Subject: AC servo motor for our single-axis drives

We build small machine tools and handling robots, and supply our own drives with them. We need an AC servo motor that turns each axis directly, made for us under contract at 20,000 a year. Our axes are balanced, so no holding brake is needed.

Rating: 850 W, 5.39 N m at 1500 rpm, 13.8 N m peak and 3000 rpm top speed. The drive gives three-phase 200 V, 7.1 A continuous and 17 A peak. Rotor inertia should stay under 17 kg cm², and cogging under 2 % of rated torque, peak to peak.

The drive expects 8192 pulses a turn on three differential pairs (A, B, index), fed with 5 V. Over the same pairs it must learn the rotor's position in the first 0.2 s after power-up.

The motor replaces nothing on the machine side, so these sizes are fixed:
- 130 mm square flange, 110 h7 pilot 6 mm high, four M8 bolts on a 145 mm circle, tightened from the motor's side
- shaft end 19 h6 x 40 mm, tip 58 mm from the mounting face, 5 x 5 x 25 mm key, M5 end hole
- a seat for a 30 x 45 x 7 mm oil seal, which we fit on some axes
- box receptacles MS3102A18-10P (power) and MS3102A20-29P (encoder), both on top

Please keep the overall length under 245 mm, the top under 120 mm above the shaft's axis, and the mass under 8.5 kg. Apart from the connectors and what carries them, the body must stay inside the flange's square.

A belt may pull 490 N across the shaft's tip, with 98 N along the shaft, for 20,000 running hours. The mounting face must run true to the shaft within 0.04 mm.

The motors work at 0 to 40 °C among chips and coolant spray. We need IP67, apart from the shaft opening.

The designer's answer:

## What the axis asks of the motor

Lengths count from the mounting face, positive toward the shaft's tip.

- **Power:** 5.39 N m · 157 rad/s = 847 W.
- **Torque per ampere:** 5.39/7.1 = 0.76 N m/A rated, and 13.8/17 = 0.81 at the peak. The peak decides.
- **Belt pull:** the bearing centres lie at -14 and -105. With 490 N at +58, the front bearing takes 490 · 163/91 = 878 N and the rear one 388 N.
- **Pulse rate:** 8192 · 50 turns/s = 410 kHz at top speed.

## Fitting the torque into the length

| Choice | Taken | Alternative | Why the alternative loses |
|---|---|---|---|
| Magnets | NdFeB, 54 mm stack | Ferrite | About a third of the flux needs about 162 mm of stack: 327 mm overall, against 245 |
| Winding | One coil on each of 12 teeth | Coils spread over several slots | Longer end turns add length and resistance without adding torque |
| Frame | Extrusion, bored | Die-cast tube | 1° of draft over 99 mm is 1.7 mm a side to bore away, beside a finished wall of about 2.5 mm |
| Encoder | Own bearings, flexible mount | Disc straight on the motor shaft | The lines lie 2π · 14.5/2048 = 0.044 mm apart, so 0.01 mm of shaft movement is nearly a quarter of their pitch |

The rotor measures 76.6 mm over its bands. Its rated shear is 5.39/(2 · 0.249 litre) = 10.8 kPa, modest for a motor cooled by its frame and flange. A solid cylinder of 76 x 54 mm has ½ · 1.86 kg · (38 mm)² = 13.4 kg cm². Balance rings and shaft bring the rotor to about 15, so there is little room for a larger diameter.

Each tooth carries 27 turns of 1.1 mm wire, with four coils in series per phase, in star. The current density is 7.1/0.95 = 7.5 A/mm². Hot copper loss is about 3 · 7.1² · 0.45 Ω = 68 W. I estimate 0.89 N m/A, still to be tested. The back EMF is then 0.89/√3 · 314 = 161 V between lines at 3000 rpm. That fits under 200 V but leaves little for torque at top speed.

## Taking out the cogging

Eight poles and twelve slots cog 24 times a turn, or every 15°. The core is two packs set 7.5° apart, so their waves cancel. One sheet serves both packs: its seats stand 3.75° off its locating tab, and the rear pack is turned over. The magnets' 25.4 mm width and R28 crown are chosen against the next wave, of 48 a turn. I estimate 0.08 N m peak to peak.

At 3000 rpm a 20 g magnet pulls outward with about 0.020 · 0.0355 · 314² = 70 N. Glue holds it, and a 0.3 mm glass band backs the glue up. The running gap over the band is 0.5 mm.

## Holding the shaft true and loaded

The optional seal wants a 30 mm shaft. The collar is 29.9 mm, so a 6206 bearing slides over it to its 30 mm seat. With 98 N along the shaft and 90 N from the rear washer, its equivalent load is about 0.56 · 878 + 2.2 · 188 = 905 N. With a rating of about 19.5 kN its life is (19.5/0.905)³ million turns: some 110,000 h at 1500 rpm, or 55,000 h at 3000. The rear bearing is loaded less and lasts longer.

The front bearing is fixed both ways. A shoulder and a circlip hold its inner ring. The flange's shoulder and the bearing plate's nose clamp its outer ring. Axial load therefore ends in the flange, and most of the shaft's growth with heat goes rearward. The rear 6204 slides against a 90 N wave washer.

Bending is worst at the foot of the 19 mm end: 490 · 40/673 = 29 MPa. The 1 mm fillet about doubles that to 58, against some 250 MPa that C45 steel endures in rotating bending. At peak torque the key presses its hub with 13.8/0.0095/(2 · 25) = 29 MPa.

Pilot, mounting face and bearing seat are turned in one chucking. Tight spigots centre flange and rear bracket in the frame, and four M6 x 115 bolts draw the three together.

## Gripping the stator and shedding its heat

The frame is bored to 117.87 mm and the sheets are 118, so the cold grip is 0.08 to 0.22 mm. When both warm by 45 K, the aluminium outgrows the steel by about 0.06. The 0.02 left in the loosest pair still holds some 89 N m by friction, against 13.8. At nearly 60 K that pair would lose its grip, so the pin that guides the stator in by a notch also keeps it from turning.

Side fins carry the heat away. Recessed corners leave room for the M8 washers.

## Reading the angle through eight wires and a ground

The detector divides 2048 lines by four. For 0.24 s after power-up the encoder board sends the pole signals U, V and W on the three pairs, then A, B and index. The boards' chips aren't in the model yet, and the timer chosen must hold 0.2 s even at its shortest. A dog on the encoder's shaft sets it to the poles, and slots in its spring trim 1.7/37 rad = 2.6° each way. The spring stops the housing from turning but gives along and across the shaft.

## How the pieces are made

| Pieces | Material | Process |
|---|---|---|
| Frame | Aluminium 6063-T6 | Extruded, sawn, bored, drilled, painted |
| Flange, bearing plate, rear bracket, cover, pedestal, encoder housing | Aluminium A380 | Die-cast with draft, then machined at faces, seats and holes |
| Stator and rotor sheets | Electrical steel M400-50A | Stamped, bonded |
| Slot liners; rating plate | Aramid paper on polyester film; PET | Die-cut; the liners creased hot |
| Bobbins; emitter ring | PBT-GF30 V0; PBT-GF30 | Injection moulded |
| Coils | Copper | Needle-wound |
| Shaft | Steel C45 | Turned, milled, ground |
| Encoder shaft | Stainless 303 | Turned, dog milled |
| Encoder spring; balance rings | Stainless 301; brass C260 | Stamped |
| Gaskets; lead grommet | NBR | Die-cut; moulded |
| Boards | FR4 | Etched |

At 20,000 a year the casting and stamping tools are well used. Bearings, magnets, bands, code disc, receptacles, O-rings and screws are bought.

## Leads, sealing and assembly

Three 1.25 mm² leads rise from a ring board behind the coils, through a grommet, into a hollow pedestal. Slack loops there let the power receptacle lift out for soldering. The earth lead has its own screw, and the pedestal's bare sole carries earth to the frame. The encoder's nine-wire harness is long enough to draw the cover off and unplug it.

O-rings seal both spigots and the bearing plate. Rubber sheet, squeezed from 1 to 0.8 mm, seals cover, pedestal and receptacles.

1. Wind and impregnate the stator, then drop it into the frame, heated to 150 °C, along the pin.
2. Fit the rear bracket.
3. Press the rotor into the flange's bearing, then add circlip and bearing plate.
4. Guide flange and rotor into the frame and tighten the tie bolts.
5. Fit the pedestal, and solder and fit the power receptacle.
6. Fit and trim the encoder, plug in its harness and close the cover.
7. Measure the mounting face's run-out on every motor, and skim the face where it exceeds 0.04 mm.

For service, four screws free the cover and give access to the encoder.

## Check against the brief

| Target | Verdict |
|---|---|
| 20,000 a year | The processes suit it; capacity isn't shown, and cycle times must be worked out |
| 5.39 N m and 850 W at 1500 rpm; 13.8 N m peak, within 7.1 and 17 A | To be tested; 0.89 N m/A expected, 0.81 needed |
| 3000 rpm on 200 V | To be tested; small voltage margin |
| Inertia under 17 kg cm² | Met, about 15 |
| Cogging under 2 % | To be tested; 1.5 % estimated |
| 8192 pulses; position in the first 0.2 s | 2048 · 4 and 0.24 s by design; the signals at 410 kHz are to be tested |
| Flange, shaft end, receptacles | Met: 130 mm square, 110 h7 x 6, 9 mm holes on 145; 19 h6 x 40, tip at 58, key 5 x 5 x 25, M5; both receptacles on top |
| Seat for the oil seal | Sizes met, hardness not. At the general ±0.3 mm the recess could leave a seal loose, so it is bored to 45 H8: at most 0.039 mm over, where a seal's outside is at least 0.08 mm over. The collar is ground to 29.9 ± 0.03 mm, inside the 29.87 to 30 mm that the lip allows, which costs one more ground diameter. The lip also wants at least 45 HRC, so the untreated C45 collar must be induction-hardened |
| Length under 245 mm | Met, 219 |
| Top under 120 mm | Met, 109 |
| Body inside the 130 mm square | Met: frame and rear bracket are both 129 across. Casting tolerance and paint could put the edges of a 130 mm bracket slightly outside; they add about 0.25 and 0.05 mm a side, and 0.5 is free |
| Mass under 8.5 kg | Met, 7.6 |
| 490 N and 98 N for 20,000 h | Strength and bearing fatigue met; grease life to be tested |
| Face true within 0.04 mm | To be met by test and skimming. I expect a few motors in a hundred to exceed it as assembled, and the final test measures every one to catch them. Those have the mounting face skimmed true to their own shaft, with the shaft opening plugged against chips, and are measured again. The tie bolts' heads lie only 0.2 mm below the face, so the cut may take 0.1 mm at most, which leaves 0.1 over them. Their counterbores may be 0.2 mm shallower, which would bring the heads flush, so the gap over them is measured before each cut, and 0.1 of it must remain; a motor that needs a deeper cut is rebuilt. The skimming must be set up before the first delivery |
| 0 to 40 °C | Winding temperature and the stator's grip when hot to be tested. In 40 °C air the loosest pair lets go once frame and stator run 40 K warmer; if they do, the bore must be tighter |
| IP67 apart from the shaft opening | To be tested; class A receptacles aren't sealed round their contacts, so potting must be added behind them |

These weak spots stay open:
- The stator pin clears its notch's floor by only 0.7 mm, and the pedestal's screws stop 0.9 mm short of the stator. Tolerances can take most of both, so their sum must be worked out before release.
- The receptacles have no metal stop, so their screws set the gaskets' squeeze. Stops must be added, or a tightening torque proved.
- There is no thermal sensor, so the drive must limit the current by its own estimate of the winding's heat. The buyer has yet to confirm that it does.
- The detector's pin order and disc size must be confirmed with its data sheet before boards are ordered.

design.py (build123d, millimetres) builds the pieces and their assembly, and ends with product, the parts list, where each made piece names the folder of its shop programs. Its other words: bodies: what moves as one, the first standing still; joins: how the copies of a body hold; joints: a tree, each at 0 in the pose drawn; flexible: thin and springy; cables: drawn only; order: each copy with the way it comes from, and how far; show: about six seconds of the product at work; in_place: wound, tied or threaded where it sits; carries: the load of its use; yearly: how many are made in a year; spec: the ratings, loads, sizes and flows of such a product; drives: what moves each axis; tools: tool points with their payload; tolerances: datums, sizes and fits that matter, by piece. Part 1 of 3:

FILE: design.py
"""AC servo motor: 130 flange, 850 W, 5.39 N m at 1500 rpm, 200 V, with an 8192-pulse optical encoder."""

import math

from build123d import *


# Motor coordinates: z runs along the shaft toward its tip, from the mounting face; y is up.
# The rear bracket, the cover and the encoder's pieces are built with z pointing rearward.
# Castings are given as cast, with draft and stock, and then as machined.

STOCK = 0.5  # on cast faces that are machined
DRAFT, CORE_DRAFT = 1, 3  # outside; on cores
LEAD_IN = 0.5
CLEAR = {2: 2.2, 3: 3.4, 4: 4.5, 5: 5.5, 6: 6.6}  # clearance holes
PITCH = {2: 0.4, 3: 0.5, 4: 0.7, 5: 0.8, 6: 1}
GASKET_T, GASKET_GAP = 1, 0.8  # sheet rubber, squeezed by a fifth

# Flange: the 130 square servo face, with a 110 h7 pilot and four M8 bolts on a 145 circle
FLANGE_W, FLANGE_R, FLANGE_T, CORNER_T, BOLT_BOSS_T = 130, 22, 13, 5, 12
AXIS_HEIGHT = FLANGE_W / 2
PILOT_D, PILOT_H = 110, 6
MOUNT_CIRCLE, MOUNT_HOLE, BOLT_BOSS_R, WASHER_SEAT = 145, 9, 8.5, 16.6
TIE_R, TIE_ANGLE, TIE_CBORE, TIE_SINK, TIE_LENGTH = 66, 60, 11.5, 6.2, 115
SEAL_D, SEAL_DEPTH, SEAL_CORD = 107, 5.4, 4  # rebate for the ring round the bearing plate
WEB_FACE, WEB_T, WEB_RIBS, WEB_RIB_T, WEB_BOSS_R, WEB_BOSS_END = -6.5, 3, 6, 4, 5, -14.5  # the ribbed web behind the bearing plate
WEB_RELIEF_R, WEB_RELIEF_Z = 52.2, -5.5  # cores out the rim where the web meets it
HUB_D, HUB_END, HUB_HOLE = 69, -25, 55  # seat and shoulder of the fixed bearing
SPIGOT_H, SPIGOT_TIGHT, SPIGOT_WALL = 4.8, 0.034, 3.2  # n6 in H7 at both ends of the frame: they hold the shaft square to the mounting face
GROOVE_AT, GROOVE_W, GROOVE_DEPTH, SPIGOT_CORD = 1, 2.2, 1.15, 1.5  # O-ring on each spigot
CORING_WALL, CORING_IN, CORING_FLOOR = 2.4, 59.1, -4.5  # pockets that the frame covers
PLATE_RING, FRONT_RING, REAR_RING = 99.5, 113.5, 115.5  # bores of the O-rings

# Frame
FRAME_L, FRAME_HALF = 99, 64.5
FRAME_REAR = -FLANGE_T - FRAME_L
ARM_HALF, CORNER_FLAT = 40, 50.5  # the recessed corners run from (40, 50.5) to (50.5, 40)
FINS, FIN_PITCH, FIN_T, FIN_ROOT_R = 12, 7, 2, 61.5
TOP_FLAT, TOP_GROOVE_W, TOP_GROOVE_DEPTH = 59, 3.1, 9
RIDGE_PITCH, RIDGE_DEPTH = 1.5, 0.45
TIE_BOSS_R, TIE_BORE = 5.5, 7  # ISO 273 coarse, as extruded
EXTRUDED_BORE, FRONT_BORE = 115, 116
SHRINK = 0.13  # the cold frame grips the punched sheets by 0.08 to 0.22; 0.06 of it goes at the rated heat

# Bearing plate: its three screws clamp the fixed bearing's outer ring against the flange's shoulder
PLATE_D, PLATE_BACK, PLATE_PLAY = 101, -5, 0.05
SEAL_SEAT_D, SEAL_LIP = 100.2, 0.8  # the groove that traps the ring
RECESS_D, RECESS_DEPTH, SHAFT_HOLE = 45, 7.5, 32  # seat of the optional 30 x 45 x 7 oil seal
POCKETS, POCKET_IN, POCKET_OUT, POCKET_DEPTH, POCKET_R, RIB_T = 12, 25.5, 46.5, 8, 2.5, 2.4
PLATE_SCREW_R, PLATE_SCREW_ANGLE, PLATE_CBORE, PLATE_SINK = 44, 30, 9.5, 6.2
SEALING_RING = 5.2, 8.9, 1  # DIN 7603 A 5 x 9, under each plate screw
SCREW_BOSS_R, EJECTOR_AT, EJECTOR_R = 7.2, 33.5, 3.8
NOSE_D, NOSE_BORE, RELIEF_D, RELIEF_Z = 66, 55, 48, -3.6  # the nose bears on the outer ring alone
PEG_D, PEG_L, PEG_ANGLE, PEG_HOLE, PEG_DEPTH = 4, 5, 90, 4.5, 4.5  # clocks the plate to the tapped holes

# Bearings: bore, outside, width
FRONT_BEARING, REAR_BEARING, ENCODER_BEARING = (30, 62, 16), (20, 47, 14), (12, 21, 5)
FRONT_SEAT = -6  # front face of the fixed bearing
FRONT_SHOULDER = FRONT_SEAT - FRONT_BEARING[2]
REAR_SHOULDER = FRAME_REAR + REAR_BEARING[2]
TIGHT, BOND_PLAY = 0.011, 0.02  # k5 seats; bonded seats
WAVE_H = 2.2  # the wave washer as fitted
REAR_WAVE = 46.6, 39.2, 0.5, 3  # outside, bore, thickness, waves; 4 high when free, it preloads the pair with 90 N
CLIP_GROOVE_D, CLIP_GROOVE_W, CLIP_T, CLIP_B, CLIP_LUG, CLIP_GAP = 28.6, 1.6, 1.5, 3.5, 5, 4.2  # DIN 471, 30

# Shaft: 19 h6 end with a 5 x 5 key and an M5 centre hole
SHAFT_TIP, SHAFT_END_D, SHAFT_END_L, COLLAR_D = 58, 19, 40, 29.9
KEY_W, KEY_L, KEYWAY_DEPTH, KEY_ANGLE = 5, 25, 3, 30
TIP_THREAD, TIP_DRILL = 12, 16
SHOULDER_D, CORE_SEAT_D, CORE_PRESS, NECK_D, TAIL_D = 36, 32, 0.06, 26, 14
STUB_D, STUB_L, STUB_PLAY, STUB_THREAD, STUB_DRILL = 8, 11, 0.02, 12, 15  # carries the encoder
CLOCK_W, CLOCK_PLAY, TAB_H, DOG_L, DOG_FLOOR = 3, 0.05, 1.5, 2, 3.6  # two slots in line with the keyway clock the core's tabs and the encoder's dog

# Stator: twelve teeth, 27 turns on each, four coils in series to a phase, in star
SHEET_T, SHEETS, STACK_FRONT = 0.5, 108, -32
STACK_L = SHEET_T * SHEETS
STACK_REAR = STACK_FRONT - STACK_L
STATOR_D, STATOR_BORE, TEETH, TOOTH_W = 118, 77.6, 12, 11
SLOT_IN, SLOT_OUT, SLOT_FLAT, SHOE_HALF = 40, 53, 9.8, 8.7
PIN_D, PIN_HOLE, PIN_L, PIN_Z, NOTCH_W, NOTCH_FLOOR = 4, 3.98, 8, -82, 4.2, 55.8
LINER_T, LINER_LIP = 0.2, 9.4  # slot insulation, unbroken from shoe to shoe and from end to end
BOBBIN_WALL, BOBBIN_PLAY, BOBBIN_HALF, SKIRT_L, SKIRT_FLARE = 0.85, LINER_T + 0.05, 9.2, STACK_L / 2 - 0.5, 0.2
CHEEK_T, INNER_CHEEK_H, OUTER_CHEEK_H = 1.5, 11, 16
COPPER_D, WIRE_D = 1.1, 1.14  # bare, and over the enamel
WIRE_PITCH, FIRST_ROW, FIRST_LAYER = 1.15, 41.9, 7.4
LAYERS = [range(8, -1, -1), range(8), range(7, 0, -1), range(5, 8)]  # the rows of each layer, as wound; they leave 2.4 for the winder's needle
LAYER_RISE, CROSSOVER_RISE, TAIL_L = 1.2, 1.1, 18.6
RING_BOARD_D, RING_BOARD_BORE, BOARD_T, TAIL_HOLE, LEAD_HOLE = 115, 80, 1.6, 1.4, 1.8
RING_BOARD_Z = STACK_REAR - OUTER_CHEEK_H
LEAD_PADS = [(5.8, 54.8), (0, 55.1), (-5.8, 54.8)]  # U, V, W

# Rotor: two packs, each with eight loaf magnets on flat seats; 0.5 running gap over the band
POLES, CORE_FLAT, NOSE_H, MAGNET_D, BAND_T = 8, 33, 1.2, 76, 0.3
PACK_L, SKEW = STACK_L / 2, 7.5  # half a cogging period between the packs cancels the wave of 24 a turn
MAGNET_W, MAGNET_CROWN, MAGNET_PLAY, MAGNET_END_PLAY = 25.4, 28, 0.1, 0.5  # width and crown take out the wave of 48 a turn
MAGNET_L = PACK_L - MAGNET_END_PLAY
BALANCE_D, BALANCE_BORE, BALANCE_T = 72, 32.2, 2

# Rear bracket
BRACKET_T, BRACKET_CORNER_R, BRACKET_BOSS_R, BRACKET_BOSS_T = 5, 2.5, 6.8, 10
BRACKET_WEB, BRACKET_HUB_D, BRACKET_HUB_L, BRACKET_HOLE, BRACKET_RIBS = 2.5, 55, 14.5, 18, 6
LAND_D, LAND_T, WELL_FLOOR, REGISTER_D, REGISTER_BORE, POST_TOP = 114, 6.8, 6, 85, 80, 10.2
CHANNEL_W, CHANNEL_TOP, CHANNEL_R, COVER_GASKET_W = 5, 59.9, 5, 3.4  # the cover seats on the land, and its gasket lies in a channel
WING_R, POST_R = 37, 3.6
EAR_X, EAR_Y, EAR_R, EAR_T = 27.5, 43.5, 5, 9
LOW_EAR_X, LOW_EAR_Y = 22, -46.5  # closer than the upper pair, so that the cover fits one way only
EAR_THREAD, EAR_DRILL, EAR_BOSS_R, EAR_BOSS_END = 8.2, 10, 4.5, -4.7

# Encoder cover
COVER_FRONT = FRAME_REAR - LAND_T
COVER_L = 161 + COVER_FRONT
COVER_R, COVER_BORE_R, COVER_BACK = 45.7, 42.7, 3
COVER_FINS, COVER_FIN_PITCH, COVER_FIN_TIP = 5, 8.5, 49.5
COVER_RIBS, COVER_RIB_TIP, TIP_R = (32, 41, 50), 48.6, 1.7
FOOT_R, FOOT_T, FOOT_BLEND = 51, 2.5, 8  # the rim that the ribs run out into
TURRET_W = 41.4
TURRET_OPENING, TURRET_WALL, TURRET_ROOF, TURRET_SEAL = 32, 3, 57.5, 62.5  # the turret is open toward the bracket

# Receptacles, MIL-DTL-5015 MS3102A: thread, flange, hole square, rear barrel, pin
POWER_SHELL = dict(thread=28.6, flange=35, holes=27, barrel=25, pin=2.4, pin_h=19)  # 18-10P, 1 1/8-18
SIGNAL_SHELL = dict(thread=31.8, flange=38, holes=29.4, barrel=28, pin=1.6, pin_h=15)  # 20-29P, 1 1/4-18
SHELL_FLANGE_T, SHELL_H, SHELL_WALL, SHELL_PITCH, BARREL_L, CUP_L, INSERT_H = 2.5, 21.5, 2.2, 25.4 / 18, 6, 4, 4
POWER_Z, POWER_TOP, SIGNAL_Z, SIGNAL_TOP = -88, 109, -140, 88
POWER_PINS = [(3.5, -3.5), (-3.5, -3.5), (-3.5, 3.5), (3.5, 3.5)]  # A, B, C, D
SIGNAL_CIRCLES = ((9, 12, 15), (4.6, 4, 45), (0, 1, 0))  # radius, pins, first angle
SHELL_THREAD, SHELL_DRILL = 5.6, 6.6  # tapped holes under the flanges
TURRET_TOP = SIGNAL_TOP - SHELL_H - GASKET_GAP

# Power pedestal
PEDESTAL_BASE = FRAME_HALF + GASKET_GAP
PEDESTAL_H = POWER_TOP - SHELL_H - GASKET_GAP - PEDESTAL_BASE
PEDESTAL_W, PEDESTAL_R, STEP_OUT, STEP_H = 39.6, 2, 2.2, 5
GASKET_LAND = 2.5  # under the receptacle's flange, all round the pedestal's mouth
PEDESTAL_ROOM = POWER_SHELL["flange"] - 2 * GASKET_LAND
PEDESTAL_FLOOR, PEDESTAL_BOSS_R, FOOT_SCREW_X, FOOT_SCREW_Y = 4, 3.3, 10, -3
SOLE_HALF, SOLE_CORNER = 16.2, 7  # the sole seats on the frame, and the gasket lies round it
OUTLET_Y, OUTLET_D, OUTLET_WINDOW = 5, 14, 17.6  # way of the phase leads
EARTH_AT, EARTH_BOSS_R, EARTH_H, LUG_ANGLE, LUG_T, LUG_REACH, LUG_BARREL = (0, -10.3), 4, 8.2, 25, 0.8, 9.5, 3.2
LOCK_WASHER = 4.1, 7.6, 0.9  # DIN 127 B, M4
GROMMET_BORE, GROMMET_RIM, GROMMET_RIM_T, GROMMET_L = 12, 17, 1.5, 5.5
LABEL_L, LABEL_W, LABEL_T, LABEL_Z = 36, 26, 0.25, -39.5

# Encoder; heights count rearward from the face of its housing
ENCODER_FACE = -135
HOUSING_D, HOUSING_T, HOUSING_HUB_D, HOUSING_L, HOUSING_LIP, HOUSING_HOLE = 65, 3, 28, 12.5, 2, 18.5
PRELOAD_SHIM = 18, 20.9, 0.5  # bore, outside, thickness; parts the outer rings, so that the pair can be preloaded back to back
BOARD_POST_R, BOARD_POST_ANGLE, BOARD_POST_D, BOARD_BOSS_L = 28.5, 60, 7, 8
SPRING_SCREW_R, SPRING_T, SPRING_HOLE, SPRING_NECK, WING_W, WING_SLOT = 14.5, 0.3, 20, 8, 12, 3
LINK_W, LINK_GAP, LINK_L, LINK_Y, GIMBAL_W, GIMBAL_D = 1, 1.2, 32, 19, 59, 79  # the spring's links and the frame between them
SLEEVE_SHOULDER_D, DISC_FLANGE_D, DISC_Z, SLEEVE_END, SHOULDER_GAP = 14, 18, 3.4, 6, 0.5
DISC_D, DISC_BORE, DISC_T, TRACK_R = 33.2, 12, 1, 14.5  # the disc and the optical radius that the iC-PT3348H reads
DUST_RING_BORE, DUST_RING_WALL, DUST_RING_H, EMITTER_BLOCK_W, EMITTER_BLOCK_T = 50, 1.5, 12, 7, 5.5
DETECTOR_T, DETECTOR_FROM, DETECTOR_TO, DETECTOR_W, DETECTOR_TAB, DETECTOR_SCREW = 1, 10.5, 31.5, 24, 13.4, (17.5, 9)
HEADER_X, HEADER_PINS, HEADER_PITCH, HEADER_W, HEADER_HOLE, HEADER_PIN, HEADER_SOCKET_H = 29, 9, 1.27, 2, 0.7, 0.4, 4.3
MAIN_BOARD_D, MAIN_BOARD_HOLE = 65, 9
SOCKET_Y, SOCKET_W, SOCKET_DEPTH, SOCKET_H, LATCH_W, HARNESS_WIRES, HARNESS_PITCH = 24, 15.8, 4, 4.2, 4, 9, 1.25
SHAFT_SHOULDER = ENCODER_FACE + HOUSING_L - HOUSING_LIP + SHOULDER_GAP
SHAFT_REAR = SHAFT_SHOULDER - STUB_L

LOOP_R, HARNESS_R = 6, 37  # slack of the phase leads and of the encoder's harness

BOTTOM = (Align.CENTER, Align.CENTER, Align.MIN)
TOP = (Align.CENTER, Align.CENTER, Align.MAX)


def polar(radius, angle):
    return radius * math.cos(math.radians(angle)), radius * math.sin(math.radians(angle))


def circle_of(radius, count, first=0):
    return [polar(radius, first + 360 * k / count) for k in range(count)]


def spun(points, angle):
    c, s = polar(1, angle)
    return [(x * c - y * s, x * s + y * c) for x, y in points]


def all_round(points, count):
    return [p for k in range(count) for p in spun(points, 360 * k / count)]


def square_of(side):
    return circle_of(side / math.sqrt(2), 4, 45)


def lean(height, angle=CORE_DRAFT):
    return height * math.tan(math.radians(angle))


def half_section(points):
    """The (radius, z) outline of a round feature."""
    with BuildSketch(Plane.XZ) as section:
        with BuildLine():
            Polyline(points, close=True)
        make_face()
    return section.sketch


def band(r0, r1, z0, z1):
    return half_section([(r0, z0), (r1, z0), (r1, z1), (r0, z1)])


def boss(radius, z0, z1, angle=CORE_DRAFT):
    """Half section of a boss or core pin that narrows from z0 to z1."""
    return half_section([(0, z0), (radius, z0), (radius - lean(abs(z1 - z0), angle), z1), (0, z1)])


def rounds(section, places):
    """That half section turned about upright axes at each place."""
    with BuildPart() as one:
        revolve(section, Axis.Z)
    return [Pos(x, y) * one.part for x, y in places]


def blind_hole(size, thread, depth, z, way=-1):
    """Half section of a tapped hole that starts at z, with its core hole and the drill's point."""
    core = (size - PITCH[size]) / 2
    steps = [(0, 0), (size / 2, 0), (size / 2, thread), (core, thread), (core, depth), (0, depth + lean(core, 20))]
    return half_section([(r, z + way * d) for r, d in steps])


def spigot_outline(bore):
    """(radius, distance from the seating face) along a spigot with its O-ring groove."""
    r = (bore + SPIGOT_TIGHT) / 2
    floor, far = r - GROOVE_DEPTH, GROOVE_AT + GROOVE_W
    return [(r, 0), (r, GROOVE_AT), (floor, GROOVE_AT), (floor, far), (r, far), (r, SPIGOT_H - LEAD_IN), (r - LEAD_IN, SPIGOT_H)]


TIE_BOLTS = circle_of(TIE_R, 4, TIE_ANGLE)
REAR_TIE_BOLTS = circle_of(TIE_R, 4, 180 - TIE_ANGLE)
MOUNT_HOLES = circle_of(MOUNT_CIRCLE / 2, 4, 45)
PLATE_SCREWS = circle_of(PLATE_SCREW_R, 3, PLATE_SCREW_ANGLE)
PEG_AT = polar(PLATE_SCREW_R, PEG_ANGLE)
EARS = [(EAR_X, EAR_Y), (-EAR_X, EAR_Y), (-LOW_EAR_X, LOW_EAR_Y), (LOW_EAR_X, LOW_EAR_Y)]
WINGS = circle_of(WING_R, 2)
BOARD_POSTS = circle_of(BOARD_POST_R, 3, BOARD_POST_ANGLE)
SPRING_SCREWS = circle_of(SPRING_SCREW_R, 2, 90)
DETECTOR_SCREWS = [(DETECTOR_SCREW[0], side * DETECTOR_SCREW[1]) for side in (1, -1)]
FOOT_SCREWS = [(side * FOOT_SCREW_X, FOOT_SCREW_Y) for side in (1, -1)]
HEADER_SPOTS = [(HEADER_X, (k - (HEADER_PINS - 1) / 2) * HEADER_PITCH) for k in range(HEADER_PINS)]
HEADER_SIGNALS = ["Z", "B", "A", "LED", "+5V", "GND", "U", "V", "W"]  # from +y
EMITTER_LEGS = [(TRACK_R - 1.27, 0), (TRACK_R + 1.27, 0)]
SIGNAL_PINS = [(x, -y) for circle in SIGNAL_CIRCLES for x, y in circle_of(*circle)]  # from A, clockwise from the key on the mating face, as MIL-STD-1651 letters a pin insert
TOOTH_ANGLES = [360 * k / TEETH for k in range(TEETH)]
SOLE = all_round([(SOLE_HALF, SOLE_HALF - SOLE_CORNER), (SOLE_HALF - SOLE_CORNER, SOLE_HALF)], 4)
CROSS = all_round([(FLANGE_W / 2, ARM_HALF), (CORNER_FLAT + 0.5, ARM_HALF), (ARM_HALF, CORNER_FLAT + 0.5), (ARM_HALF, FLANGE_W / 2)], 4)


# ---------------------------------------------------------------- housing

def flange_casting():
    back, room = -FLANGE_T - STOCK, FRONT_BORE / 2 - SPIGOT_WALL
    floor, web, bore, seat = WEB_FACE + STOCK, WEB_FACE - WEB_T, PLATE_D / 2 - STOCK, FRONT_BEARING[1] / 2 - STOCK
    with BuildPart() as casting:
        with BuildSketch(Plane.XY.offset(STOCK)):
            RectangleRounded(FLANGE_W, FLANGE_W, FLANGE_R)
        extrude(amount=-CORNER_T - STOCK, taper=DRAFT)
        with BuildSketch(Plane.XY.offset(STOCK)) as arms:  # four arms that meet the frame, and the bolt bosses between them
            Polygon(*CROSS, align=None)
            with PolarLocations(MOUNT_CIRCLE / 2 - BOLT_BOSS_R, 4, 45):
                SlotCenterToCenter(2 * BOLT_BOSS_R, 2 * BOLT_BOSS_R)
            fillet([v for v in arms.vertices() if math.hypot(v.X, v.Y) < MOUNT_CIRCLE / 2 - 3], 1)
            fillet([v for v in arms.vertices() if max(abs(v.X), abs(v.Y)) > FLANGE_W / 2 - 0.01], 1.2)
        extrude(amount=back - STOCK, taper=DRAFT)
        revolve(half_section([(0, STOCK), (PILOT_D / 2 + STOCK + 0.2, STOCK), (PILOT_D / 2 + STOCK, PILOT_H + STOCK), (0, PILOT_H + STOCK)]), Axis.Z)
        revolve(boss(FRONT_BORE / 2 + STOCK + 0.2, back, -FLANGE_T - SPIGOT_H - STOCK), Axis.Z)
        revolve(half_section([(0, -FLANGE_T - SPIGOT_H - STOCK), (room, -FLANGE_T - SPIGOT_H - STOCK), (room - 0.5, WEB_RELIEF_Z - 0.5), (room - 1, WEB_RELIEF_Z),
                              (WEB_RELIEF_R + 0.7, WEB_RELIEF_Z), (WEB_RELIEF_R + 0.2, WEB_RELIEF_Z - 0.5), (WEB_RELIEF_R, web), (0, web)]), Axis.Z, mode=Mode.SUBTRACT)
        revolve(half_section([(0, web), (HUB_D / 2 + 1.4, web), (HUB_D / 2 + 0.4, web - 1), (HUB_D / 2, HUB_END), (0, HUB_END)]), Axis.Z)
        with BuildSketch(Plane.XY.offset(WEB_RELIEF_Z)):  # ribs tie the hub, the screws' bosses and the peg's to the spigot
            with PolarLocations((HUB_D / 2 + room) / 2, WEB_RIBS, PLATE_SCREW_ANGLE):
                Rectangle(room - HUB_D / 2 + 3, WEB_RIB_T)
        extrude(amount=WEB_BOSS_END - WEB_RELIEF_Z, taper=4)
        add(rounds(boss(WEB_BOSS_R, web, WEB_BOSS_END, 4), [*PLATE_SCREWS, PEG_AT]))
        revolve(half_section([(0, PILOT_H + STOCK), (SEAL_D / 2 - STOCK, PILOT_H + STOCK), (SEAL_D / 2 - STOCK - 0.3, PILOT_H - SEAL_DEPTH + STOCK),
                              (bore, PILOT_H - SEAL_DEPTH + STOCK), (bore - 0.5, floor), (seat + 0.2, floor), (seat - 0.5, FRONT_SHOULDER + STOCK),
                              (HUB_HOLE / 2 + 0.3, FRONT_SHOULDER + STOCK), (HUB_HOLE / 2, HUB_END), (0, HUB_END)]), Axis.Z, mode=Mode.SUBTRACT)
        with BuildSketch(Plane.XY.offset(back)):  # the bolt bosses end short of the frame
            with PolarLocations(MOUNT_CIRCLE / 2 + 3.5, 4, 45):
                Rectangle(21, 19)
            with Locations(*MOUNT_HOLES):  # room for an M8 washer
                Circle(WASHER_SEAT / 2)
        extrude(amount=-BOLT_BOSS_T - back, mode=Mode.SUBTRACT)
        add(rounds(boss(MOUNT_HOLE / 2 - 0.2, -BOLT_BOSS_T, STOCK), MOUNT_HOLES), mode=Mode.SUBTRACT)
        add(rounds(boss(TIE_CBORE / 2 - 0.2, STOCK, -TIE_SINK + STOCK, 4), TIE_BOLTS), mode=Mode.SUBTRACT)
        add(rounds(boss(CLEAR[6] / 2 - 0.2, -TIE_SINK + STOCK, back, 4), TIE_BOLTS), mode=Mode.SUBTRACT)
        wall, side, neck = FLANGE_W / 2 - CORING_WALL, ARM_HALF - CORING_WALL, CORNER_FLAT + 1
        with BuildSketch(Plane.XY.offset(back)) as pockets:
            Polygon(*all_round([(wall, side), (neck, side), (side, neck), (side, wall)], 4), align=None)
            Circle(CORING_IN, mode=Mode.SUBTRACT)
            with Locations(*TIE_BOLTS):
                Circle(TIE_CBORE / 2 + 1.6, mode=Mode.SUBTRACT)
            with PolarLocations(0, 2, 0, 180):
                Rectangle(FLANGE_W, CORING_WALL, mode=Mode.SUBTRACT)
            fillet(pockets.vertices(), 1)
        extrude(amount=CORING_FLOOR - back, taper=3.2, mode=Mode.SUBTRACT)
        add(rounds(boss(1.9, WEB_BOSS_END, floor, 3.5), PLATE_SCREWS), mode=Mode.SUBTRACT)
        add(rounds(boss(1.9, floor, WEB_FACE - PEG_DEPTH + STOCK, 5), [PEG_AT]), mode=Mode.SUBTRACT)
    return casting.part


FLANGE_OUTSIDE = [(SEAL_D / 2, PILOT_H), (PILOT_D / 2 - LEAD_IN, PILOT_H), (PILOT_D / 2, PILOT_H - LEAD_IN), (PILOT_D / 2, 0), (FLANGE_W * 0.65, 0)]
FLANGE_INSIDE = [(SEAL_D / 2 + 0.3, PILOT_H), (SEAL_D / 2, PILOT_H - 0.6), (SEAL_D / 2, PILOT_H - SEAL_DEPTH), (PLATE_D / 2 + LEAD_IN, PILOT_H - SEAL_DEPTH),
                 (PLATE_D / 2, PILOT_H - SEAL_DEPTH - LEAD_IN), (PLATE_D / 2, WEB_FACE), (FRONT_BEARING[1] / 2 + LEAD_IN, WEB_FACE),
                 (FRONT_BEARING[1] / 2, WEB_FACE - LEAD_IN), (FRONT_BEARING[1] / 2, FRONT_SHOULDER), (HUB_HOLE / 2 - 0.5, FRONT_SHOULDER)]


def make_flange():
    far, near = FLANGE_W * 0.65, PLATE_D / 2
    with BuildPart() as flange:
        add(flange_casting())
        revolve(half_section([*FLANGE_INSIDE[::-1], *FLANGE_OUTSIDE[1:], (far, PILOT_H + 2), (FLANGE_INSIDE[-1][0], PILOT_H + 2)]), Axis.Z, mode=Mode.SUBTRACT)
        spigot = [(far, 0), *spigot_outline(FRONT_BORE), (near, SPIGOT_H), (near, SPIGOT_H + 2), (far, SPIGOT_H + 2)]
        revolve(half_section([(r, -FLANGE_T - d) for r, d in spigot]), Axis.Z, mode=Mode.SUBTRACT)
        with Locations(*MOUNT_HOLES):
            Hole(MOUNT_HOLE / 2)
        with Locations(*TIE_BOLTS):
            CounterBoreHole(CLEAR[6] / 2, TIE_CBORE / 2, TIE_SINK)
        with Locations(*PLATE_SCREWS):
            Hole(5 / 2)
        with Locations((*PEG_AT, WEB_FACE)):
            Hole(PEG_HOLE / 2, depth=PEG_DEPTH)
    return flange.part


def plate_casting():
    front, rim = PILOT_H + STOCK, PLATE_D / 2 + STOCK
    back, nose, floor = PLATE_BACK, FRONT_SEAT - STOCK, PILOT_H - RECESS_DEPTH
    with BuildPart() as casting:
        revolve(half_section([(RECESS_D / 2 - 0.3, front), (rim, front), (rim + 0.3, back), (NOSE_D / 2 + 1.5, back), (NOSE_D / 2, nose), (NOSE_BORE / 2 + 0.3, nose),
                              (NOSE_BORE / 2, back), (RELIEF_D / 2 + 0.4, back), (RELIEF_D / 2, RELIEF_Z), (SHAFT_HOLE / 2 - 0.7, RELIEF_Z),
                              (SHAFT_HOLE / 2 - 0.4, floor + STOCK), (RECESS_D / 2 - 0.8, floor + STOCK)]), Axis.Z)
        add(rounds(half_section([(0, back), (PEG_D / 2, back), (PEG_D / 2 - 0.2, back - PEG_L + 0.6), (PEG_D / 2 - 0.8, back - PEG_L), (0, back - PEG_L)]), [PEG_AT]))
        with BuildSketch(Plane.XY.offset(front)) as pockets:
            Circle(POCKET_OUT + 0.3)
            Circle(POCKET_IN - 0.1, mode=Mode.SUBTRACT)
            with PolarLocations(0, POCKETS // 2, 0, 180):
                Rectangle(PLATE_D, RIB_T, mode=Mode.SUBTRACT)
            with PolarLocations(PLATE_SCREW_R, 3, PLATE_SCREW_ANGLE):
                Circle(SCREW_BOSS_R, mode=Mode.SUBTRACT)
            with PolarLocations((EJECTOR_AT + PLATE_SCREW_R) / 2, 3, PLATE_SCREW_ANGLE):
                SlotCenterToCenter(PLATE_SCREW_R - EJECTOR_AT, 2 * EJECTOR_R, mode=Mode.SUBTRACT)
            fillet(pockets.vertices(), POCKET_R)
        extrude(amount=-POCKET_DEPTH - STOCK, taper=4, mode=Mode.SUBTRACT)
        fillet([e for f in casting.faces().filter_by(Plane.XY) if abs(f.center().Z - PILOT_H + POCKET_DEPTH) < 0.01 for e in f.edges()], 1.5)
        add(rounds(boss(PLATE_CBORE / 2 - 0.2, front, PILOT_H - PLATE_SINK + STOCK, 4), PLATE_SCREWS), mode=Mode.SUBTRACT)
        add(rounds(boss(CLEAR[5] / 2 - 0.2, PILOT_H - PLATE_SINK + STOCK, back, 4), PLATE_SCREWS), mode=Mode.SUBTRACT)
    return casting.part


PLATE_R = (PLATE_D - PLATE_PLAY) / 2
SEAL_GROOVE = PILOT_H - SEAL_DEPTH, PILOT_H - SEAL_LIP
PLATE_FRONT = [(RECESS_D / 2 + 0.4, PILOT_H), (RECESS_D / 2, PILOT_H - 0.4), (RECESS_D / 2, PILOT_H - RECESS_DEPTH), (SHAFT_HOLE / 2, PILOT_H - RECESS_DEPTH), (SHAFT_HOLE / 2, RELIEF_Z - 0.6)]
PLATE_RIM = [(PLATE_R - LEAD_IN, PLATE_BACK), (PLATE_R, PLATE_BACK + LEAD_IN), (PLATE_R, PILOT_H)]


def make_bearing_plate():
    with BuildPart() as plate:
        add(plate_casting())
        revolve(half_section([(0, RELIEF_Z - 0.6), *PLATE_FRONT[::-1], *PLATE_RIM[::-1], (PLATE_D, PLATE_BACK), (PLATE_D, PILOT_H + 2), (0, PILOT_H + 2)]), Axis.Z, mode=Mode.SUBTRACT)
        revolve(band(RELIEF_D / 2, NOSE_D / 2 + 2, FRONT_SEAT - 2, FRONT_SEAT), Axis.Z, mode=Mode.SUBTRACT)
        revolve(band(SEAL_SEAT_D / 2, PLATE_D, *SEAL_GROOVE), Axis.Z, mode=Mode.SUBTRACT)
        with Locations(*[(x, y, PILOT_H) for x, y in PLATE_SCREWS]):
            CounterBoreHole(CLEAR[5] / 2, PLATE_CBORE / 2, PLATE_SINK)
    return plate.part


def ridged(a, b):
    """Crests and fine grooves from a to b; the metal lies to the left."""
    length = math.dist(a, b)
    count = round(length / RIDGE_PITCH)
    ux, uy = (b[0] - a[0]) / length, (b[1] - a[1]) / length
    steps = [((k + along) * length / count, deep) for k in range(count) for along, deep in ((0.15, 0), (0.5, RIDGE_DEPTH), (0.85, 0))]
    return [a, *[(a[0] + s * ux - deep * uy, a[1] + s * uy + deep * ux) for s, deep in steps[1:-1]]]


def frame_section():
    corner = [(FRAME_HALF - 1.2, ARM_HALF), (CORNER_FLAT, ARM_HALF), (ARM_HALF, CORNER_FLAT), (ARM_HALF, FRAME_HALF - 1.2)]
    quarter = [(FRAME_HALF, ARM_HALF), *[p for a, b in zip(corner, corner[1:]) for p in ridged(a, b)], corner[-1], (ARM_HALF, FRAME_HALF)]
    with BuildSketch() as channels:
        with GridLocations(FLANGE_W, FIN_PITCH, 2, FINS - 1):
            RectangleRounded(2 * (FLANGE_W / 2 - CORNER_FLAT + 1), FIN_PITCH - FIN_T, 1)
        for k in range(2):  # the underside repeats the top
            with GridLocations(TOP_FLAT + TOP_GROOVE_W + 2 * k * (TOP_GROOVE_W + FIN_T), 2 * FRAME_HALF, 2, 2):
                RectangleRounded(TOP_GROOVE_W, 2 * TOP_GROOVE_DEPTH, 1)
        Circle(FIN_ROOT_R, mode=Mode.SUBTRACT)
        with Locations(*TIE_BOLTS):
            Circle(TIE_BOSS_R, mode=Mode.SUBTRACT)
    with BuildSketch() as section:
        Polygon(*all_round(quarter, 4), align=None)
        add([f for f in channels.faces() if f.area > 8], mode=Mode.SUBTRACT)
        fillet([v for v in section.vertices() if max(abs(v.X), abs(v.Y)) > FRAME_HALF - 0.01], 0.7)
        Circle(EXTRUDED_BORE / 2, mode=Mode.SUBTRACT)
        with Locations(*TIE_BOLTS):
            Circle(TIE_BORE / 2, mode=Mode.SUBTRACT)
    return section.sketch


STATOR_STOP = STACK_FRONT - FRAME_REAR
FRAME_BORE = [(STATOR_D / 2 + 0.6, 0), (STATOR_D / 2, 1), (STATOR_D / 2, 10), ((STATOR_D - SHRINK) / 2, 11), ((STATOR_D - SHRINK) / 2, STATOR_STOP), (FRONT_BORE / 2, STATOR_STOP),
              (FRONT_BORE / 2, FRAME_L - 1), (FRONT_BORE / 2 + 0.6, FRAME_L)]


def make_frame():
    """z = 0 is the rear end."""
    with BuildPart() as frame:
        extrude(frame_section(), amount=FRAME_L)
        revolve(half_section([(0, 0), *FRAME_BORE, (0, FRAME_L)]), Axis.Z, mode=Mode.SUBTRACT)
        with BuildSketch(Plane((0, FRAME_HALF, POWER_Z - FRAME_REAR), x_dir=(1, 0, 0), z_dir=(0, 1, 0))):  # under the pedestal
            with Locations((0, OUTLET_Y)):
                Circle(OUTLET_D / 2)
            with Locations(*FOOT_SCREWS):
                Circle(4 / 2)
            with Locations((0, POWER_Z - PIN_Z)):
                Circle(PIN_HOLE / 2)
        extrude(amount=-12, mode=Mode.SUBTRACT)
    return frame.part


def keyhole(radius, width, top, corner):
    """A circle with a turret toward +y."""
    with BuildSketch() as outline:
        Circle(radius)
        Rectangle(width, top, align=(Align.CENTER, Align.MIN))
        fillet([v for v in outline.vertices() if v.Y > 1], corner)
    return outline.sketch


def cover_mouth():
    return keyhole(COVER_BORE_R, TURRET_W - 2 * TURRET_WALL, TURRET_ROOF, 3)


def channel_line():
    """The middle of the gasket's channel, under the cover's wall."""
    return keyhole((REGISTER_D + CHANNEL_W) / 2 + 0.1, TURRET_W - 2, CHANNEL_TOP, CHANNEL_R)


def along_channel(inward, outward):
    with BuildSketch() as strip:
        offset(channel_line(), amount=outward)
        offset(channel_line(), amount=-inward, mode=Mode.SUBTRACT)
    return strip.sketch


def shell_cores(shell):
    """Cored leads of the tapped holes under a receptacle; z = 0 is the finished seat."""
    return rounds(boss(1.25, 2 * STOCK, -SHELL_THREAD), square_of(shell["holes"]))


def bracket_casting():
    room, seat = STATOR_D / 2 - SPIGOT_WALL, REAR_BEARING[1] / 2 - STOCK
    land, top, end = LAND_T + STOCK, POST_TOP + STOCK, -BRACKET_HUB_L - STOCK
    with BuildPart() as casting:
        with BuildSketch(Plane.XY.offset(-STOCK)) as outline:
            Polygon(*CROSS, align=None)
            Rectangle(2 * FRAME_HALF, 2 * FRAME_HALF, mode=Mode.INTERSECT)  # as wide as the frame, so that tolerance and paint stay inside the flange's square
            fillet(outline.vertices(), BRACKET_CORNER_R)
        extrude(amount=BRACKET_T + STOCK, taper=1.5)
        add(rounds(boss(BRACKET_BOSS_R, -STOCK, BRACKET_BOSS_T, 1.5), REAR_TIE_BOLTS))
        extrude(Pos(0, 0, BRACKET_T) * keyhole(LAND_D / 2, TURRET_W + 2, TURRET_SEAL + 1, 2), amount=land - BRACKET_T, taper=10)
        revolve(boss(REGISTER_D / 2 + STOCK + 0.2, land, top), Axis.Z)
        revolve(boss(STATOR_D / 2 + STOCK + 0.2, -STOCK, -SPIGOT_H - STOCK), Axis.Z)
        revolve(half_section([(BRACKET_HUB_D / 2 + 0.2, -SPIGOT_H - STOCK), (room, -SPIGOT_H - STOCK), (room - 0.5, BRACKET_WEB - 1), (room - 1.5, BRACKET_WEB),
                              (BRACKET_HUB_D / 2 + 1.5, BRACKET_WEB), (BRACKET_HUB_D / 2 + 0.5, BRACKET_WEB - 1)]), Axis.Z, mode=Mode.SUBTRACT)
        revolve(boss(BRACKET_HUB_D / 2 + 0.2, -SPIGOT_H - STOCK, end, 1.5), Axis.Z)
        with BuildSketch(Plane.XY.offset(BRACKET_WEB)):
            with PolarLocations((BRACKET_HUB_D / 2 + room) / 2, BRACKET_RIBS, 30):
                Rectangle(room - BRACKET_HUB_D / 2 + 3, 3)
        extrude(amount=-BRACKET_WEB - 3, taper=4)
        with BuildSketch(Plane.XY.offset(BRACKET_WEB)):  # bosses under the cover's screws, tied to the spigot
            with Locations(*[Location((x, y), math.degrees(math.atan2(y, x))) for x, y in EARS]):
                Circle(EAR_BOSS_R)
                Rectangle(room - math.hypot(EAR_X, EAR_Y) + 1.2, 2 * EAR_BOSS_R, align=(Align.MIN, Align.CENTER))
        extrude(amount=EAR_BOSS_END - BRACKET_WEB, taper=CORE_DRAFT)
        add(rounds(boss(1.6, land, -EAR_THREAD + LAND_T), EARS), mode=Mode.SUBTRACT)
        with BuildSketch(Plane.XY.offset(top)) as well:  # the encoder's well, with two posts for its spring
            Circle(REGISTER_BORE / 2)
            with PolarLocations(WING_R + POST_R, 2):
                SlotCenterToCenter(2 * POST_R, 2 * POST_R, mode=Mode.SUBTRACT)
            fillet(well.vertices(), 1.5)
        extrude(amount=WELL_FLOOR - top, taper=5, mode=Mode.SUBTRACT)
        revolve(half_section([(0, end), (seat + 0.2, end), (seat - 0.5, WAVE_H - STOCK), (BRACKET_HOLE / 2 + 0.4, WAVE_H - STOCK), (BRACKET_HOLE / 2, WELL_FLOOR), (0, WELL_FLOOR)]),
                Axis.Z, mode=Mode.SUBTRACT)
        add(rounds(boss(2.3, BRACKET_BOSS_T, -STOCK), REAR_TIE_BOLTS), mode=Mode.SUBTRACT)
    return casting.part


BRACKET_SEAT_R = REAR_BEARING[1] / 2  # H6: the outer ring slides
BRACKET_SEAT = [(BRACKET_SEAT_R + LEAD_IN, -BRACKET_HUB_L), (BRACKET_SEAT_R, -BRACKET_HUB_L + LEAD_IN), (BRACKET_SEAT_R, WAVE_H), (BRACKET_HOLE / 2 - 0.5, WAVE_H)]
BRACKET_BACK = [(WING_R - POST_R - 2, POST_TOP), (REGISTER_D / 2 - LEAD_IN, POST_TOP), (REGISTER_D / 2, POST_TOP - LEAD_IN), (REGISTER_D / 2, LAND_T), (LAND_D / 2 + 0.4, LAND_T)]


def make_rear_bracket():
    far = FLANGE_W * 0.65
    with BuildPart() as bracket:
        add(bracket_casting())
        inside = [(far, 0), *[(r, -d) for r, d in spigot_outline(STATOR_D)], (BRACKET_HUB_D / 2 + 3, -SPIGOT_H), (BRACKET_HUB_D / 2 + 3, -BRACKET_HUB_L), *BRACKET_SEAT]
        revolve(half_section([*inside, (inside[-1][0], -BRACKET_HUB_L - 2), (far, -BRACKET_HUB_L - 2)]), Axis.Z, mode=Mode.SUBTRACT)
        revolve(half_section([*BRACKET_BACK, (BRACKET_BACK[-1][0], POST_TOP + 2), (BRACKET_BACK[0][0], POST_TOP + 2)]), Axis.Z, mode=Mode.SUBTRACT)
        with Locations((0, (LAND_D / 2 + TURRET_SEAL) / 2, LAND_T)):  # the land under the turret
            Box(TURRET_W + 4, FLANGE_W / 2 - REGISTER_D / 2 - 6, 2 * STOCK, align=BOTTOM, mode=Mode.SUBTRACT)
        extrude(Pos(0, 0, LAND_T) * along_channel(CHANNEL_W / 2, CHANNEL_W / 2), amount=-GASKET_GAP, mode=Mode.SUBTRACT)
        with Locations(*REAR_TIE_BOLTS):
            Hole(6 / 2)
        with Locations(*WINGS):
            Hole(3 / 2)
        add(rounds(blind_hole(4, EAR_THREAD, EAR_DRILL, LAND_T), EARS), mode=Mode.SUBTRACT)
    return bracket.part


def cover_fin(tip, root, half):
    """A tapered fin along x with a round tip."""
    slope = math.atan2(half - TIP_R, tip - TIP_R - root)
    with BuildPart() as fin:
        for z in (-STOCK, COVER_L):
            less = lean(z + STOCK, DRAFT)
            x, y = tip - TIP_R + (TIP_R - less) * math.sin(slope), (TIP_R - less) * math.cos(slope)
            with BuildSketch(Plane.XY.offset(z)):
                with BuildLine():
                    Polyline((x, y), (root, half - less), (root, less - half), (x, -y))
                    ThreePointArc((x, -y), (tip - less, 0), (x, y))
                make_face()
        loft(ruled=True)
    return fin.part


TURRET_MID = COVER_FRONT - SIGNAL_Z
TURRET_FACE = Plane((0, TURRET_TOP, TURRET_MID), x_dir=(1, 0, 0), z_dir=(0, 1, 0))


def cover_room():
    with BuildPart() as room:
        extrude(Pos(0, 0, -STOCK) * cover_mouth(), amount=COVER_L - COVER_BACK + STOCK, taper=1.5)
        fillet(room.faces().sort_by(Axis.Z)[-1].edges(), 1)
    return room.part


def turret_room():
    with BuildPart() as room:
        with BuildSketch(TURRET_FACE.offset(2)):
            Circle(TURRET_OPENING / 2)
        extrude(amount=TURRET_ROOF - TURRET_TOP - 4, taper=3)
        add([TURRET_FACE * pin for pin in shell_cores(SIGNAL_SHELL)])
    return room.part


def cover_casting():
    side_fin, rib = cover_fin(COVER_FIN_TIP, 38, 3.3), cover_fin(COVER_RIB_TIP, 43.5, 2.6)
    with BuildPart() as casting:
        with BuildSketch(Plane.XY.offset(-STOCK)) as outline:
            Circle(COVER_R)
            Rectangle(TURRET_W, TURRET_TOP + STOCK + lean(COVER_L, DRAFT), align=(Align.CENTER, Align.MIN))
            fillet([v for v in outline.vertices() if 0 < v.Y < COVER_R], 3)
        extrude(amount=COVER_L + STOCK, taper=DRAFT)
        revolve(half_section([(0, -STOCK), (FOOT_R, -STOCK), (FOOT_R - 0.2, FOOT_T), (COVER_R + 1.2, FOOT_T + 2.5), (COVER_R - 1, FOOT_BLEND + 2), (0, FOOT_BLEND + 2)]), Axis.Z)
        for turn in (0, 180):
            with Locations(*[Location((0, (k - (COVER_FINS - 1) / 2) * COVER_FIN_PITCH), turn) for k in range(COVER_FINS)]):
                add(side_fin)
            with Locations(*[Rot(0, 0, turn + side * a) for a in COVER_RIBS for side in (1, -1)]):
                add(rib)
        with BuildSketch(Plane.XY.offset(-STOCK)):
            with Locations(*[Location((x * 0.94, y * 0.94), math.degrees(math.atan2(y, x))) for x, y in EARS]):
                SlotCenterToCenter(0.12 * math.hypot(EAR_X, EAR_Y), 2 * EAR_R)
            with Locations((0, EAR_Y - 3)):  # fills the slit between the upper ears and the turret
                Rectangle(2 * EAR_X, 10)
        extrude(amount=EAR_T + STOCK, taper=2)
        add(cover_room(), mode=Mode.SUBTRACT)
        add(turret_room(), mode=Mode.SUBTRACT)
        add(rounds(boss(CLEAR[4] / 2 - 0.2, EAR_T, -STOCK), EARS), mode=Mode.SUBTRACT)
    return casting.part


def make_encoder_cover():
    with BuildPart() as cover:
        add(cover_casting())
        split(bisect_by=Plane.XY, keep=Keep.TOP)
        split(bisect_by=TURRET_FACE, keep=Keep.BOTTOM)
        with Locations(*EARS):
            Cylinder(CLEAR[4] / 2, EAR_T, align=BOTTOM, mode=Mode.SUBTRACT)
        add([TURRET_FACE * h for h in rounds(blind_hole(3, SHELL_THREAD, SHELL_DRILL, 0), square_of(SIGNAL_SHELL["holes"]))], mode=Mode.SUBTRACT)
    return cover.part

def pedestal_casting():
    """The stepped foot faces -y, toward the shaft."""
    foot, top, half = -GASKET_GAP - STOCK, PEDESTAL_H + STOCK, PEDESTAL_W / 2
    with BuildPart() as casting:
        with BuildSketch(Plane.XY.offset(foot)):
            with Locations((0, -STEP_OUT / 2)):
                RectangleRounded(PEDESTAL_W, PEDESTAL_W + STEP_OUT, PEDESTAL_R)
        extrude(amount=top - foot, taper=1.1)
        with BuildSketch(Plane.YZ):
            Polygon((-half - STEP_OUT - 1, STEP_H - 1), (-half, STEP_H + STEP_OUT), (-half + lean(top - STEP_H, 1.5), top), (-half - STEP_OUT - 1, top), align=None)
        extrude(amount=PEDESTAL_W, both=True, mode=Mode.SUBTRACT)
        fillet([e for e in casting.edges().filter_by(GeomType.LINE) if e.center().Y < 0 and STEP_H * 2 < e.center().Z < top - 1 and e.center().Y < -half + 1], 1)
        with BuildSketch(Plane.XY.offset(top)) as room:
            Rectangle(PEDESTAL_ROOM, PEDESTAL_ROOM)
            with GridLocations(POWER_SHELL["holes"] + 10, POWER_SHELL["holes"] + 10, 2, 2):
                RectangleRounded(2 * PEDESTAL_BOSS_R + 10, 2 * PEDESTAL_BOSS_R + 10, PEDESTAL_BOSS_R, mode=Mode.SUBTRACT)
            fillet([v for v in room.vertices() if max(abs(v.X), abs(v.Y)) > PEDESTAL_ROOM / 2 - 0.01], 1.4)
        extrude(amount=PEDESTAL_FLOOR - top, taper=2.2, mode=Mode.SUBTRACT)
        with BuildSketch(Plane.XY.offset(PEDESTAL_FLOOR)):
            with Locations((EARTH_AT[0], EARTH_AT[1] - 1.2)):
                SlotCenterToCenter(2.4, 2 * EARTH_BOSS_R, rotation=90)
        extrude(amount=EARTH_H - PEDESTAL_FLOOR, taper=3)
        add(rounds(boss(OUTLET_WINDOW / 2 + 0.3, PEDESTAL_FLOOR, foot, 5), [(0, OUTLET_Y)]), mode=Mode.SUBTRACT)
        add([Pos(0, 0, PEDESTAL_H) * pin for pin in shell_cores(POWER_SHELL)], mode=Mode.SUBTRACT)
        add(rounds(boss(2.5, foot, PEDESTAL_H - SHELL_DRILL - 2.5), square_of(POWER_SHELL["holes"] + 2.4)), mode=Mode.SUBTRACT)  # cores out the corners
    return casting.part


def make_power_pedestal():
    with BuildPart() as pedestal:
        add(pedestal_casting())
        split(bisect_by=Plane.XY.offset(-GASKET_GAP), keep=Keep.TOP)
        split(bisect_by=Plane.XY.offset(PEDESTAL_H), keep=Keep.BOTTOM)
        with BuildSketch():
            Rectangle(2 * PEDESTAL_W, 2 * PEDESTAL_W)
            Polygon(*SOLE, align=None, mode=Mode.SUBTRACT)
        extrude(amount=-GASKET_GAP, mode=Mode.SUBTRACT)
        add(rounds(blind_hole(3, SHELL_THREAD, SHELL_DRILL, PEDESTAL_H), square_of(POWER_SHELL["holes"])), mode=Mode.SUBTRACT)
        with Locations(*FOOT_SCREWS):
            Hole(CLEAR[4] / 2, depth=PEDESTAL_FLOOR)
        with Locations(EARTH_AT):
            Hole(4 / 2, depth=EARTH_H)
    return pedestal.part


def make_pedestal_gasket():
    with BuildSketch() as sole:
        Polygon(*SOLE, align=None)
        offset(amount=0.3)
    with BuildPart() as gasket:
        with BuildSketch():
            with Locations((0, -STEP_OUT / 2)):
                RectangleRounded(PEDESTAL_W + 1, PEDESTAL_W + STEP_OUT + 1, PEDESTAL_R)
            add(sole.sketch, mode=Mode.SUBTRACT)
        extrude(amount=GASKET_T)
    return gasket.part


def shell_gasket(shell, width):
    with BuildPart() as gasket:
        with BuildSketch():
            RectangleRounded(width, width, 1.5)
            Circle(shell["barrel"] / 2 + 0.5, mode=Mode.SUBTRACT)
            with Locations(*square_of(shell["holes"])):
                Circle(CLEAR[3] / 2, mode=Mode.SUBTRACT)
        extrude(amount=GASKET_T)
    return gasket.part


def make_power_gasket():
    return shell_gasket(POWER_SHELL, PEDESTAL_W - 0.6)


def make_signal_gasket():
    return shell_gasket(SIGNAL_SHELL, TURRET_W)


def make_cover_gasket():
    inward = CHANNEL_W / 2 - 0.2
    with BuildPart() as gasket:
        extrude(along_channel(inward, COVER_GASKET_W - inward), amount=GASKET_T)
    return gasket.part


def make_lead_grommet():
    bore, shank = GROMMET_BORE / 2, OUTLET_D / 2 + 0.1
    with BuildPart() as grommet:
        revolve(half_section([(bore + 0.4, GROMMET_RIM_T), (GROMMET_RIM / 2, GROMMET_RIM_T), (GROMMET_RIM / 2, 0), (shank, 0), (shank, 0.8 - GROMMET_L), (shank - 0.4, -GROMMET_L),
                              (bore, -GROMMET_L), (bore, GROMMET_RIM_T - 0.4)]), Axis.Z)
    return grommet.part


def make_rating_plate():
    with BuildPart() as label:
        with BuildSketch():
            RectangleRounded(LABEL_W, LABEL_L, 1)
        extrude(amount=LABEL_T)
    return label.part


# ---------------------------------------------------------------- stator

def slot_outline():
    """The slot that follows the tooth on +x; it opens into the bore."""
    side = [(STATOR_BORE / 2 - 3, SHOE_HALF - 0.4), (SLOT_IN - 0.9, SHOE_HALF + 0.3), (SLOT_IN, SHOE_HALF - 0.6), (SLOT_IN, TOOTH_W / 2), (SLOT_OUT, TOOTH_W / 2), (SLOT_OUT, SLOT_FLAT)]
    return side + spun([(x, -y) for x, y in side[::-1]], 360 / TEETH)


def notch_outline():
    """The one notch, at the top: it runs along the frame's pin as the stator drops in."""
    return [(NOTCH_W / 2, NOTCH_FLOOR), (NOTCH_W / 2, STATOR_D / 2 + 0.6), (-NOTCH_W / 2, STATOR_D / 2 + 0.6), (-NOTCH_W / 2, NOTCH_FLOOR)]


def make_stator_lamination():
    with BuildPart() as sheet:
        with BuildSketch():
            Circle(STATOR_D / 2)
            Circle(STATOR_BORE / 2, mode=Mode.SUBTRACT)
            with PolarLocations(0, TEETH):
                Polygon(*slot_outline(), align=None, mode=Mode.SUBTRACT)
            Polygon(*notch_outline(), align=None, mode=Mode.SUBTRACT)
        extrude(amount=SHEET_T)
    return sheet.part


def liner_line():
    """The middle of the slot liner, from lip to lip."""
    half = LINER_T / 2
    side = [(SLOT_IN + half, LINER_LIP), (SLOT_IN + half, TOOTH_W / 2 + half), (SLOT_OUT - half, TOOTH_W / 2 + half), (SLOT_OUT - half, SLOT_FLAT - lean(half, 90 / TEETH))]
    return side + spun([(x, -y) for x, y in side[::-1]], 360 / TEETH)


def make_slot_liner():
    with BuildPart() as liner:
        with BuildSketch():
            with BuildLine():
                FilletPolyline(liner_line(), radius=1.5 * LINER_T)
            trace(line_width=LINER_T)
        extrude(amount=STACK_L)
    return liner.part


def skirt_outline(depth, side):
    """The bobbin's skirt in one half slot, that deep in the stack."""
    play = BOBBIN_PLAY + SKIRT_FLARE * depth / SKIRT_L
    a, b, root, edge, w = SLOT_IN + play, SLOT_OUT - play, TOOTH_W / 2 + play, BOBBIN_HALF - lean(depth), BOBBIN_WALL
    return [(x, side * y) for x, y in ((a, edge), (a, root), (b, root), (b, edge), (b - w, edge), (b - w, root + w), (a + w, root + w), (a + w, edge))][::side]


CROWN_R = TOOTH_W / 2 + BOBBIN_PLAY + BOBBIN_WALL
CHEEKS = SLOT_IN + BOBBIN_PLAY + BOBBIN_WALL, SLOT_OUT - BOBBIN_PLAY - BOBBIN_WALL


def make_bobbin():
    """Half of a tooth's insulation: z = 0 seats on the end of the stack, and the tooth lies along x."""
    middle, span = sum(CHEEKS) / 2, CHEEKS[1] - CHEEKS[0]
    with BuildPart() as hollow:
        with BuildSketch(Plane.YZ.offset(CHEEKS[0])):
            Circle(CROWN_R - BOBBIN_WALL)
        extrude(amount=span)
        with BuildSketch():
            with Locations((middle, 0)):
                Rectangle(span, 2 * BOBBIN_HALF)
        extrude(amount=CROWN_R, taper=1, mode=Mode.INTERSECT)
    with BuildPart() as bobbin:
        with BuildSketch(Plane.YZ.offset(CHEEKS[0] - 0.5)):
            Circle(CROWN_R)
            Rectangle(2 * CROWN_R, CROWN_R, align=(Align.CENTER, Align.MAX), mode=Mode.SUBTRACT)
        extrude(amount=span + 1)
        for x, height in ((CHEEKS[0] - CHEEK_T / 2, INNER_CHEEK_H), (CHEEKS[1] + CHEEK_T / 2, OUTER_CHEEK_H)):
            for z, thick, wide in ((0, CHEEK_T, 2 * BOBBIN_HALF), (height, CHEEK_T - 2 * lean(height, 0.7), BOBBIN_HALF)):
                with BuildSketch(Plane.XY.offset(z)):
                    with Locations((x, 0)):
                        Rectangle(thick, wide)
            loft(ruled=True)
        add(hollow.part, mode=Mode.SUBTRACT)
        for side in (1, -1):
            for depth in (0, SKIRT_L):
                with BuildSketch(Plane.XY.offset(-depth)):
                    Polygon(*skirt_outline(depth, side), align=None)
            loft(ruled=True)
    return bobbin.part


def conductor(row, layer, side):
    return FIRST_ROW + row * WIRE_PITCH, side * (FIRST_LAYER + layer * WIRE_PITCH)


TURNS = [(row, layer) for layer, rows in enumerate(LAYERS) for row in rows]
COIL_START, COIL_END = conductor(*TURNS[0], -1), conductor(*TURNS[-1], 1)


def coil_bends():
    """(from, to, z) of each half turn over the tooth's ends; the wire steps on to the next row at the rear."""
    end = STACK_L / 2 + CROWN_R + WIRE_D / 2 - FIRST_LAYER + 0.02
    bends = []
    for this, following in zip(TURNS, TURNS[1:] + [None]):
        bends.append((conductor(*this, -1), conductor(*this, 1), end))
        if following:
            rise = LAYER_RISE * (this[1] + following[1]) / 2 + CROSSOVER_RISE * (abs(this[0] - following[0]) > 1)
            bends.append((conductor(*this, 1), conductor(*following, -1), -end - rise))
    return bends


def make_coil():
    """Enamelled wire round the tooth on +x; z = 0 is the middle of the stack, and both tails point rearward."""
    tail = -STACK_L / 2 - TAIL_L
    with BuildPart() as coil:
        with BuildLine() as wire:
            here = (*COIL_START, tail)
            for a, b, z in coil_bends():
                Line(here, (*a, z))
                here = (*b, z)
                ThreePointArc((*a, z), ((a[0] + b[0]) / 2, (a[1] + b[1]) / 2, z + math.copysign(math.dist(a, b) / 2, z)), here)
            Line(here, (*COIL_END, tail))
        with BuildSketch(Plane((*COIL_START, tail))):
            Circle(WIRE_D / 2)
        sweep(path=wire.wire())
    return coil.part


def make_connection_board():
    """Joins the coils in three strings and a star point; z = 0 is its rear face."""
    with BuildPart() as board:
        with BuildSketch():
            Circle(RING_BOARD_D / 2)
            Circle(RING_BOARD_BORE / 2, mode=Mode.SUBTRACT)
            with Locations(*all_round([COIL_START, COIL_END], TEETH)):
                Circle(TAIL_HOLE / 2, mode=Mode.SUBTRACT)
            with Locations(*LEAD_PADS):
                Circle(LEAD_HOLE / 2, mode=Mode.SUBTRACT)
        extrude(amount=BOARD_T)
    return board.part


# ---------------------------------------------------------------- rotor

CORE_SHOULDER, CORE_END = STACK_FRONT + BALANCE_T, STACK_REAR - BALANCE_T - 2
FRONT_JOURNAL, REAR_JOURNAL = (FRONT_BEARING[0] + TIGHT) / 2, (REAR_BEARING[0] + TIGHT) / 2
COLLAR_Z, CLIP_Z = SHAFT_TIP - SHAFT_END_L, FRONT_SEAT + CLIP_GROOVE_W
CORE_JOURNAL, STUB_R = (CORE_SEAT_D + CORE_PRESS) / 2, (STUB_D - STUB_PLAY) / 2
SHAFT_FRONT_HALF = [(SHAFT_END_D / 2 - 0.7, SHAFT_TIP), (SHAFT_END_D / 2, SHAFT_TIP - 0.7), (SHAFT_END_D / 2, COLLAR_Z), (COLLAR_D / 2 - LEAD_IN, COLLAR_Z), (COLLAR_D / 2, COLLAR_Z - LEAD_IN),
                    (COLLAR_D / 2, FRONT_SEAT), (FRONT_JOURNAL, FRONT_SEAT - 0.3), (FRONT_JOURNAL, FRONT_SHOULDER), (SHOULDER_D / 2, FRONT_SHOULDER)]
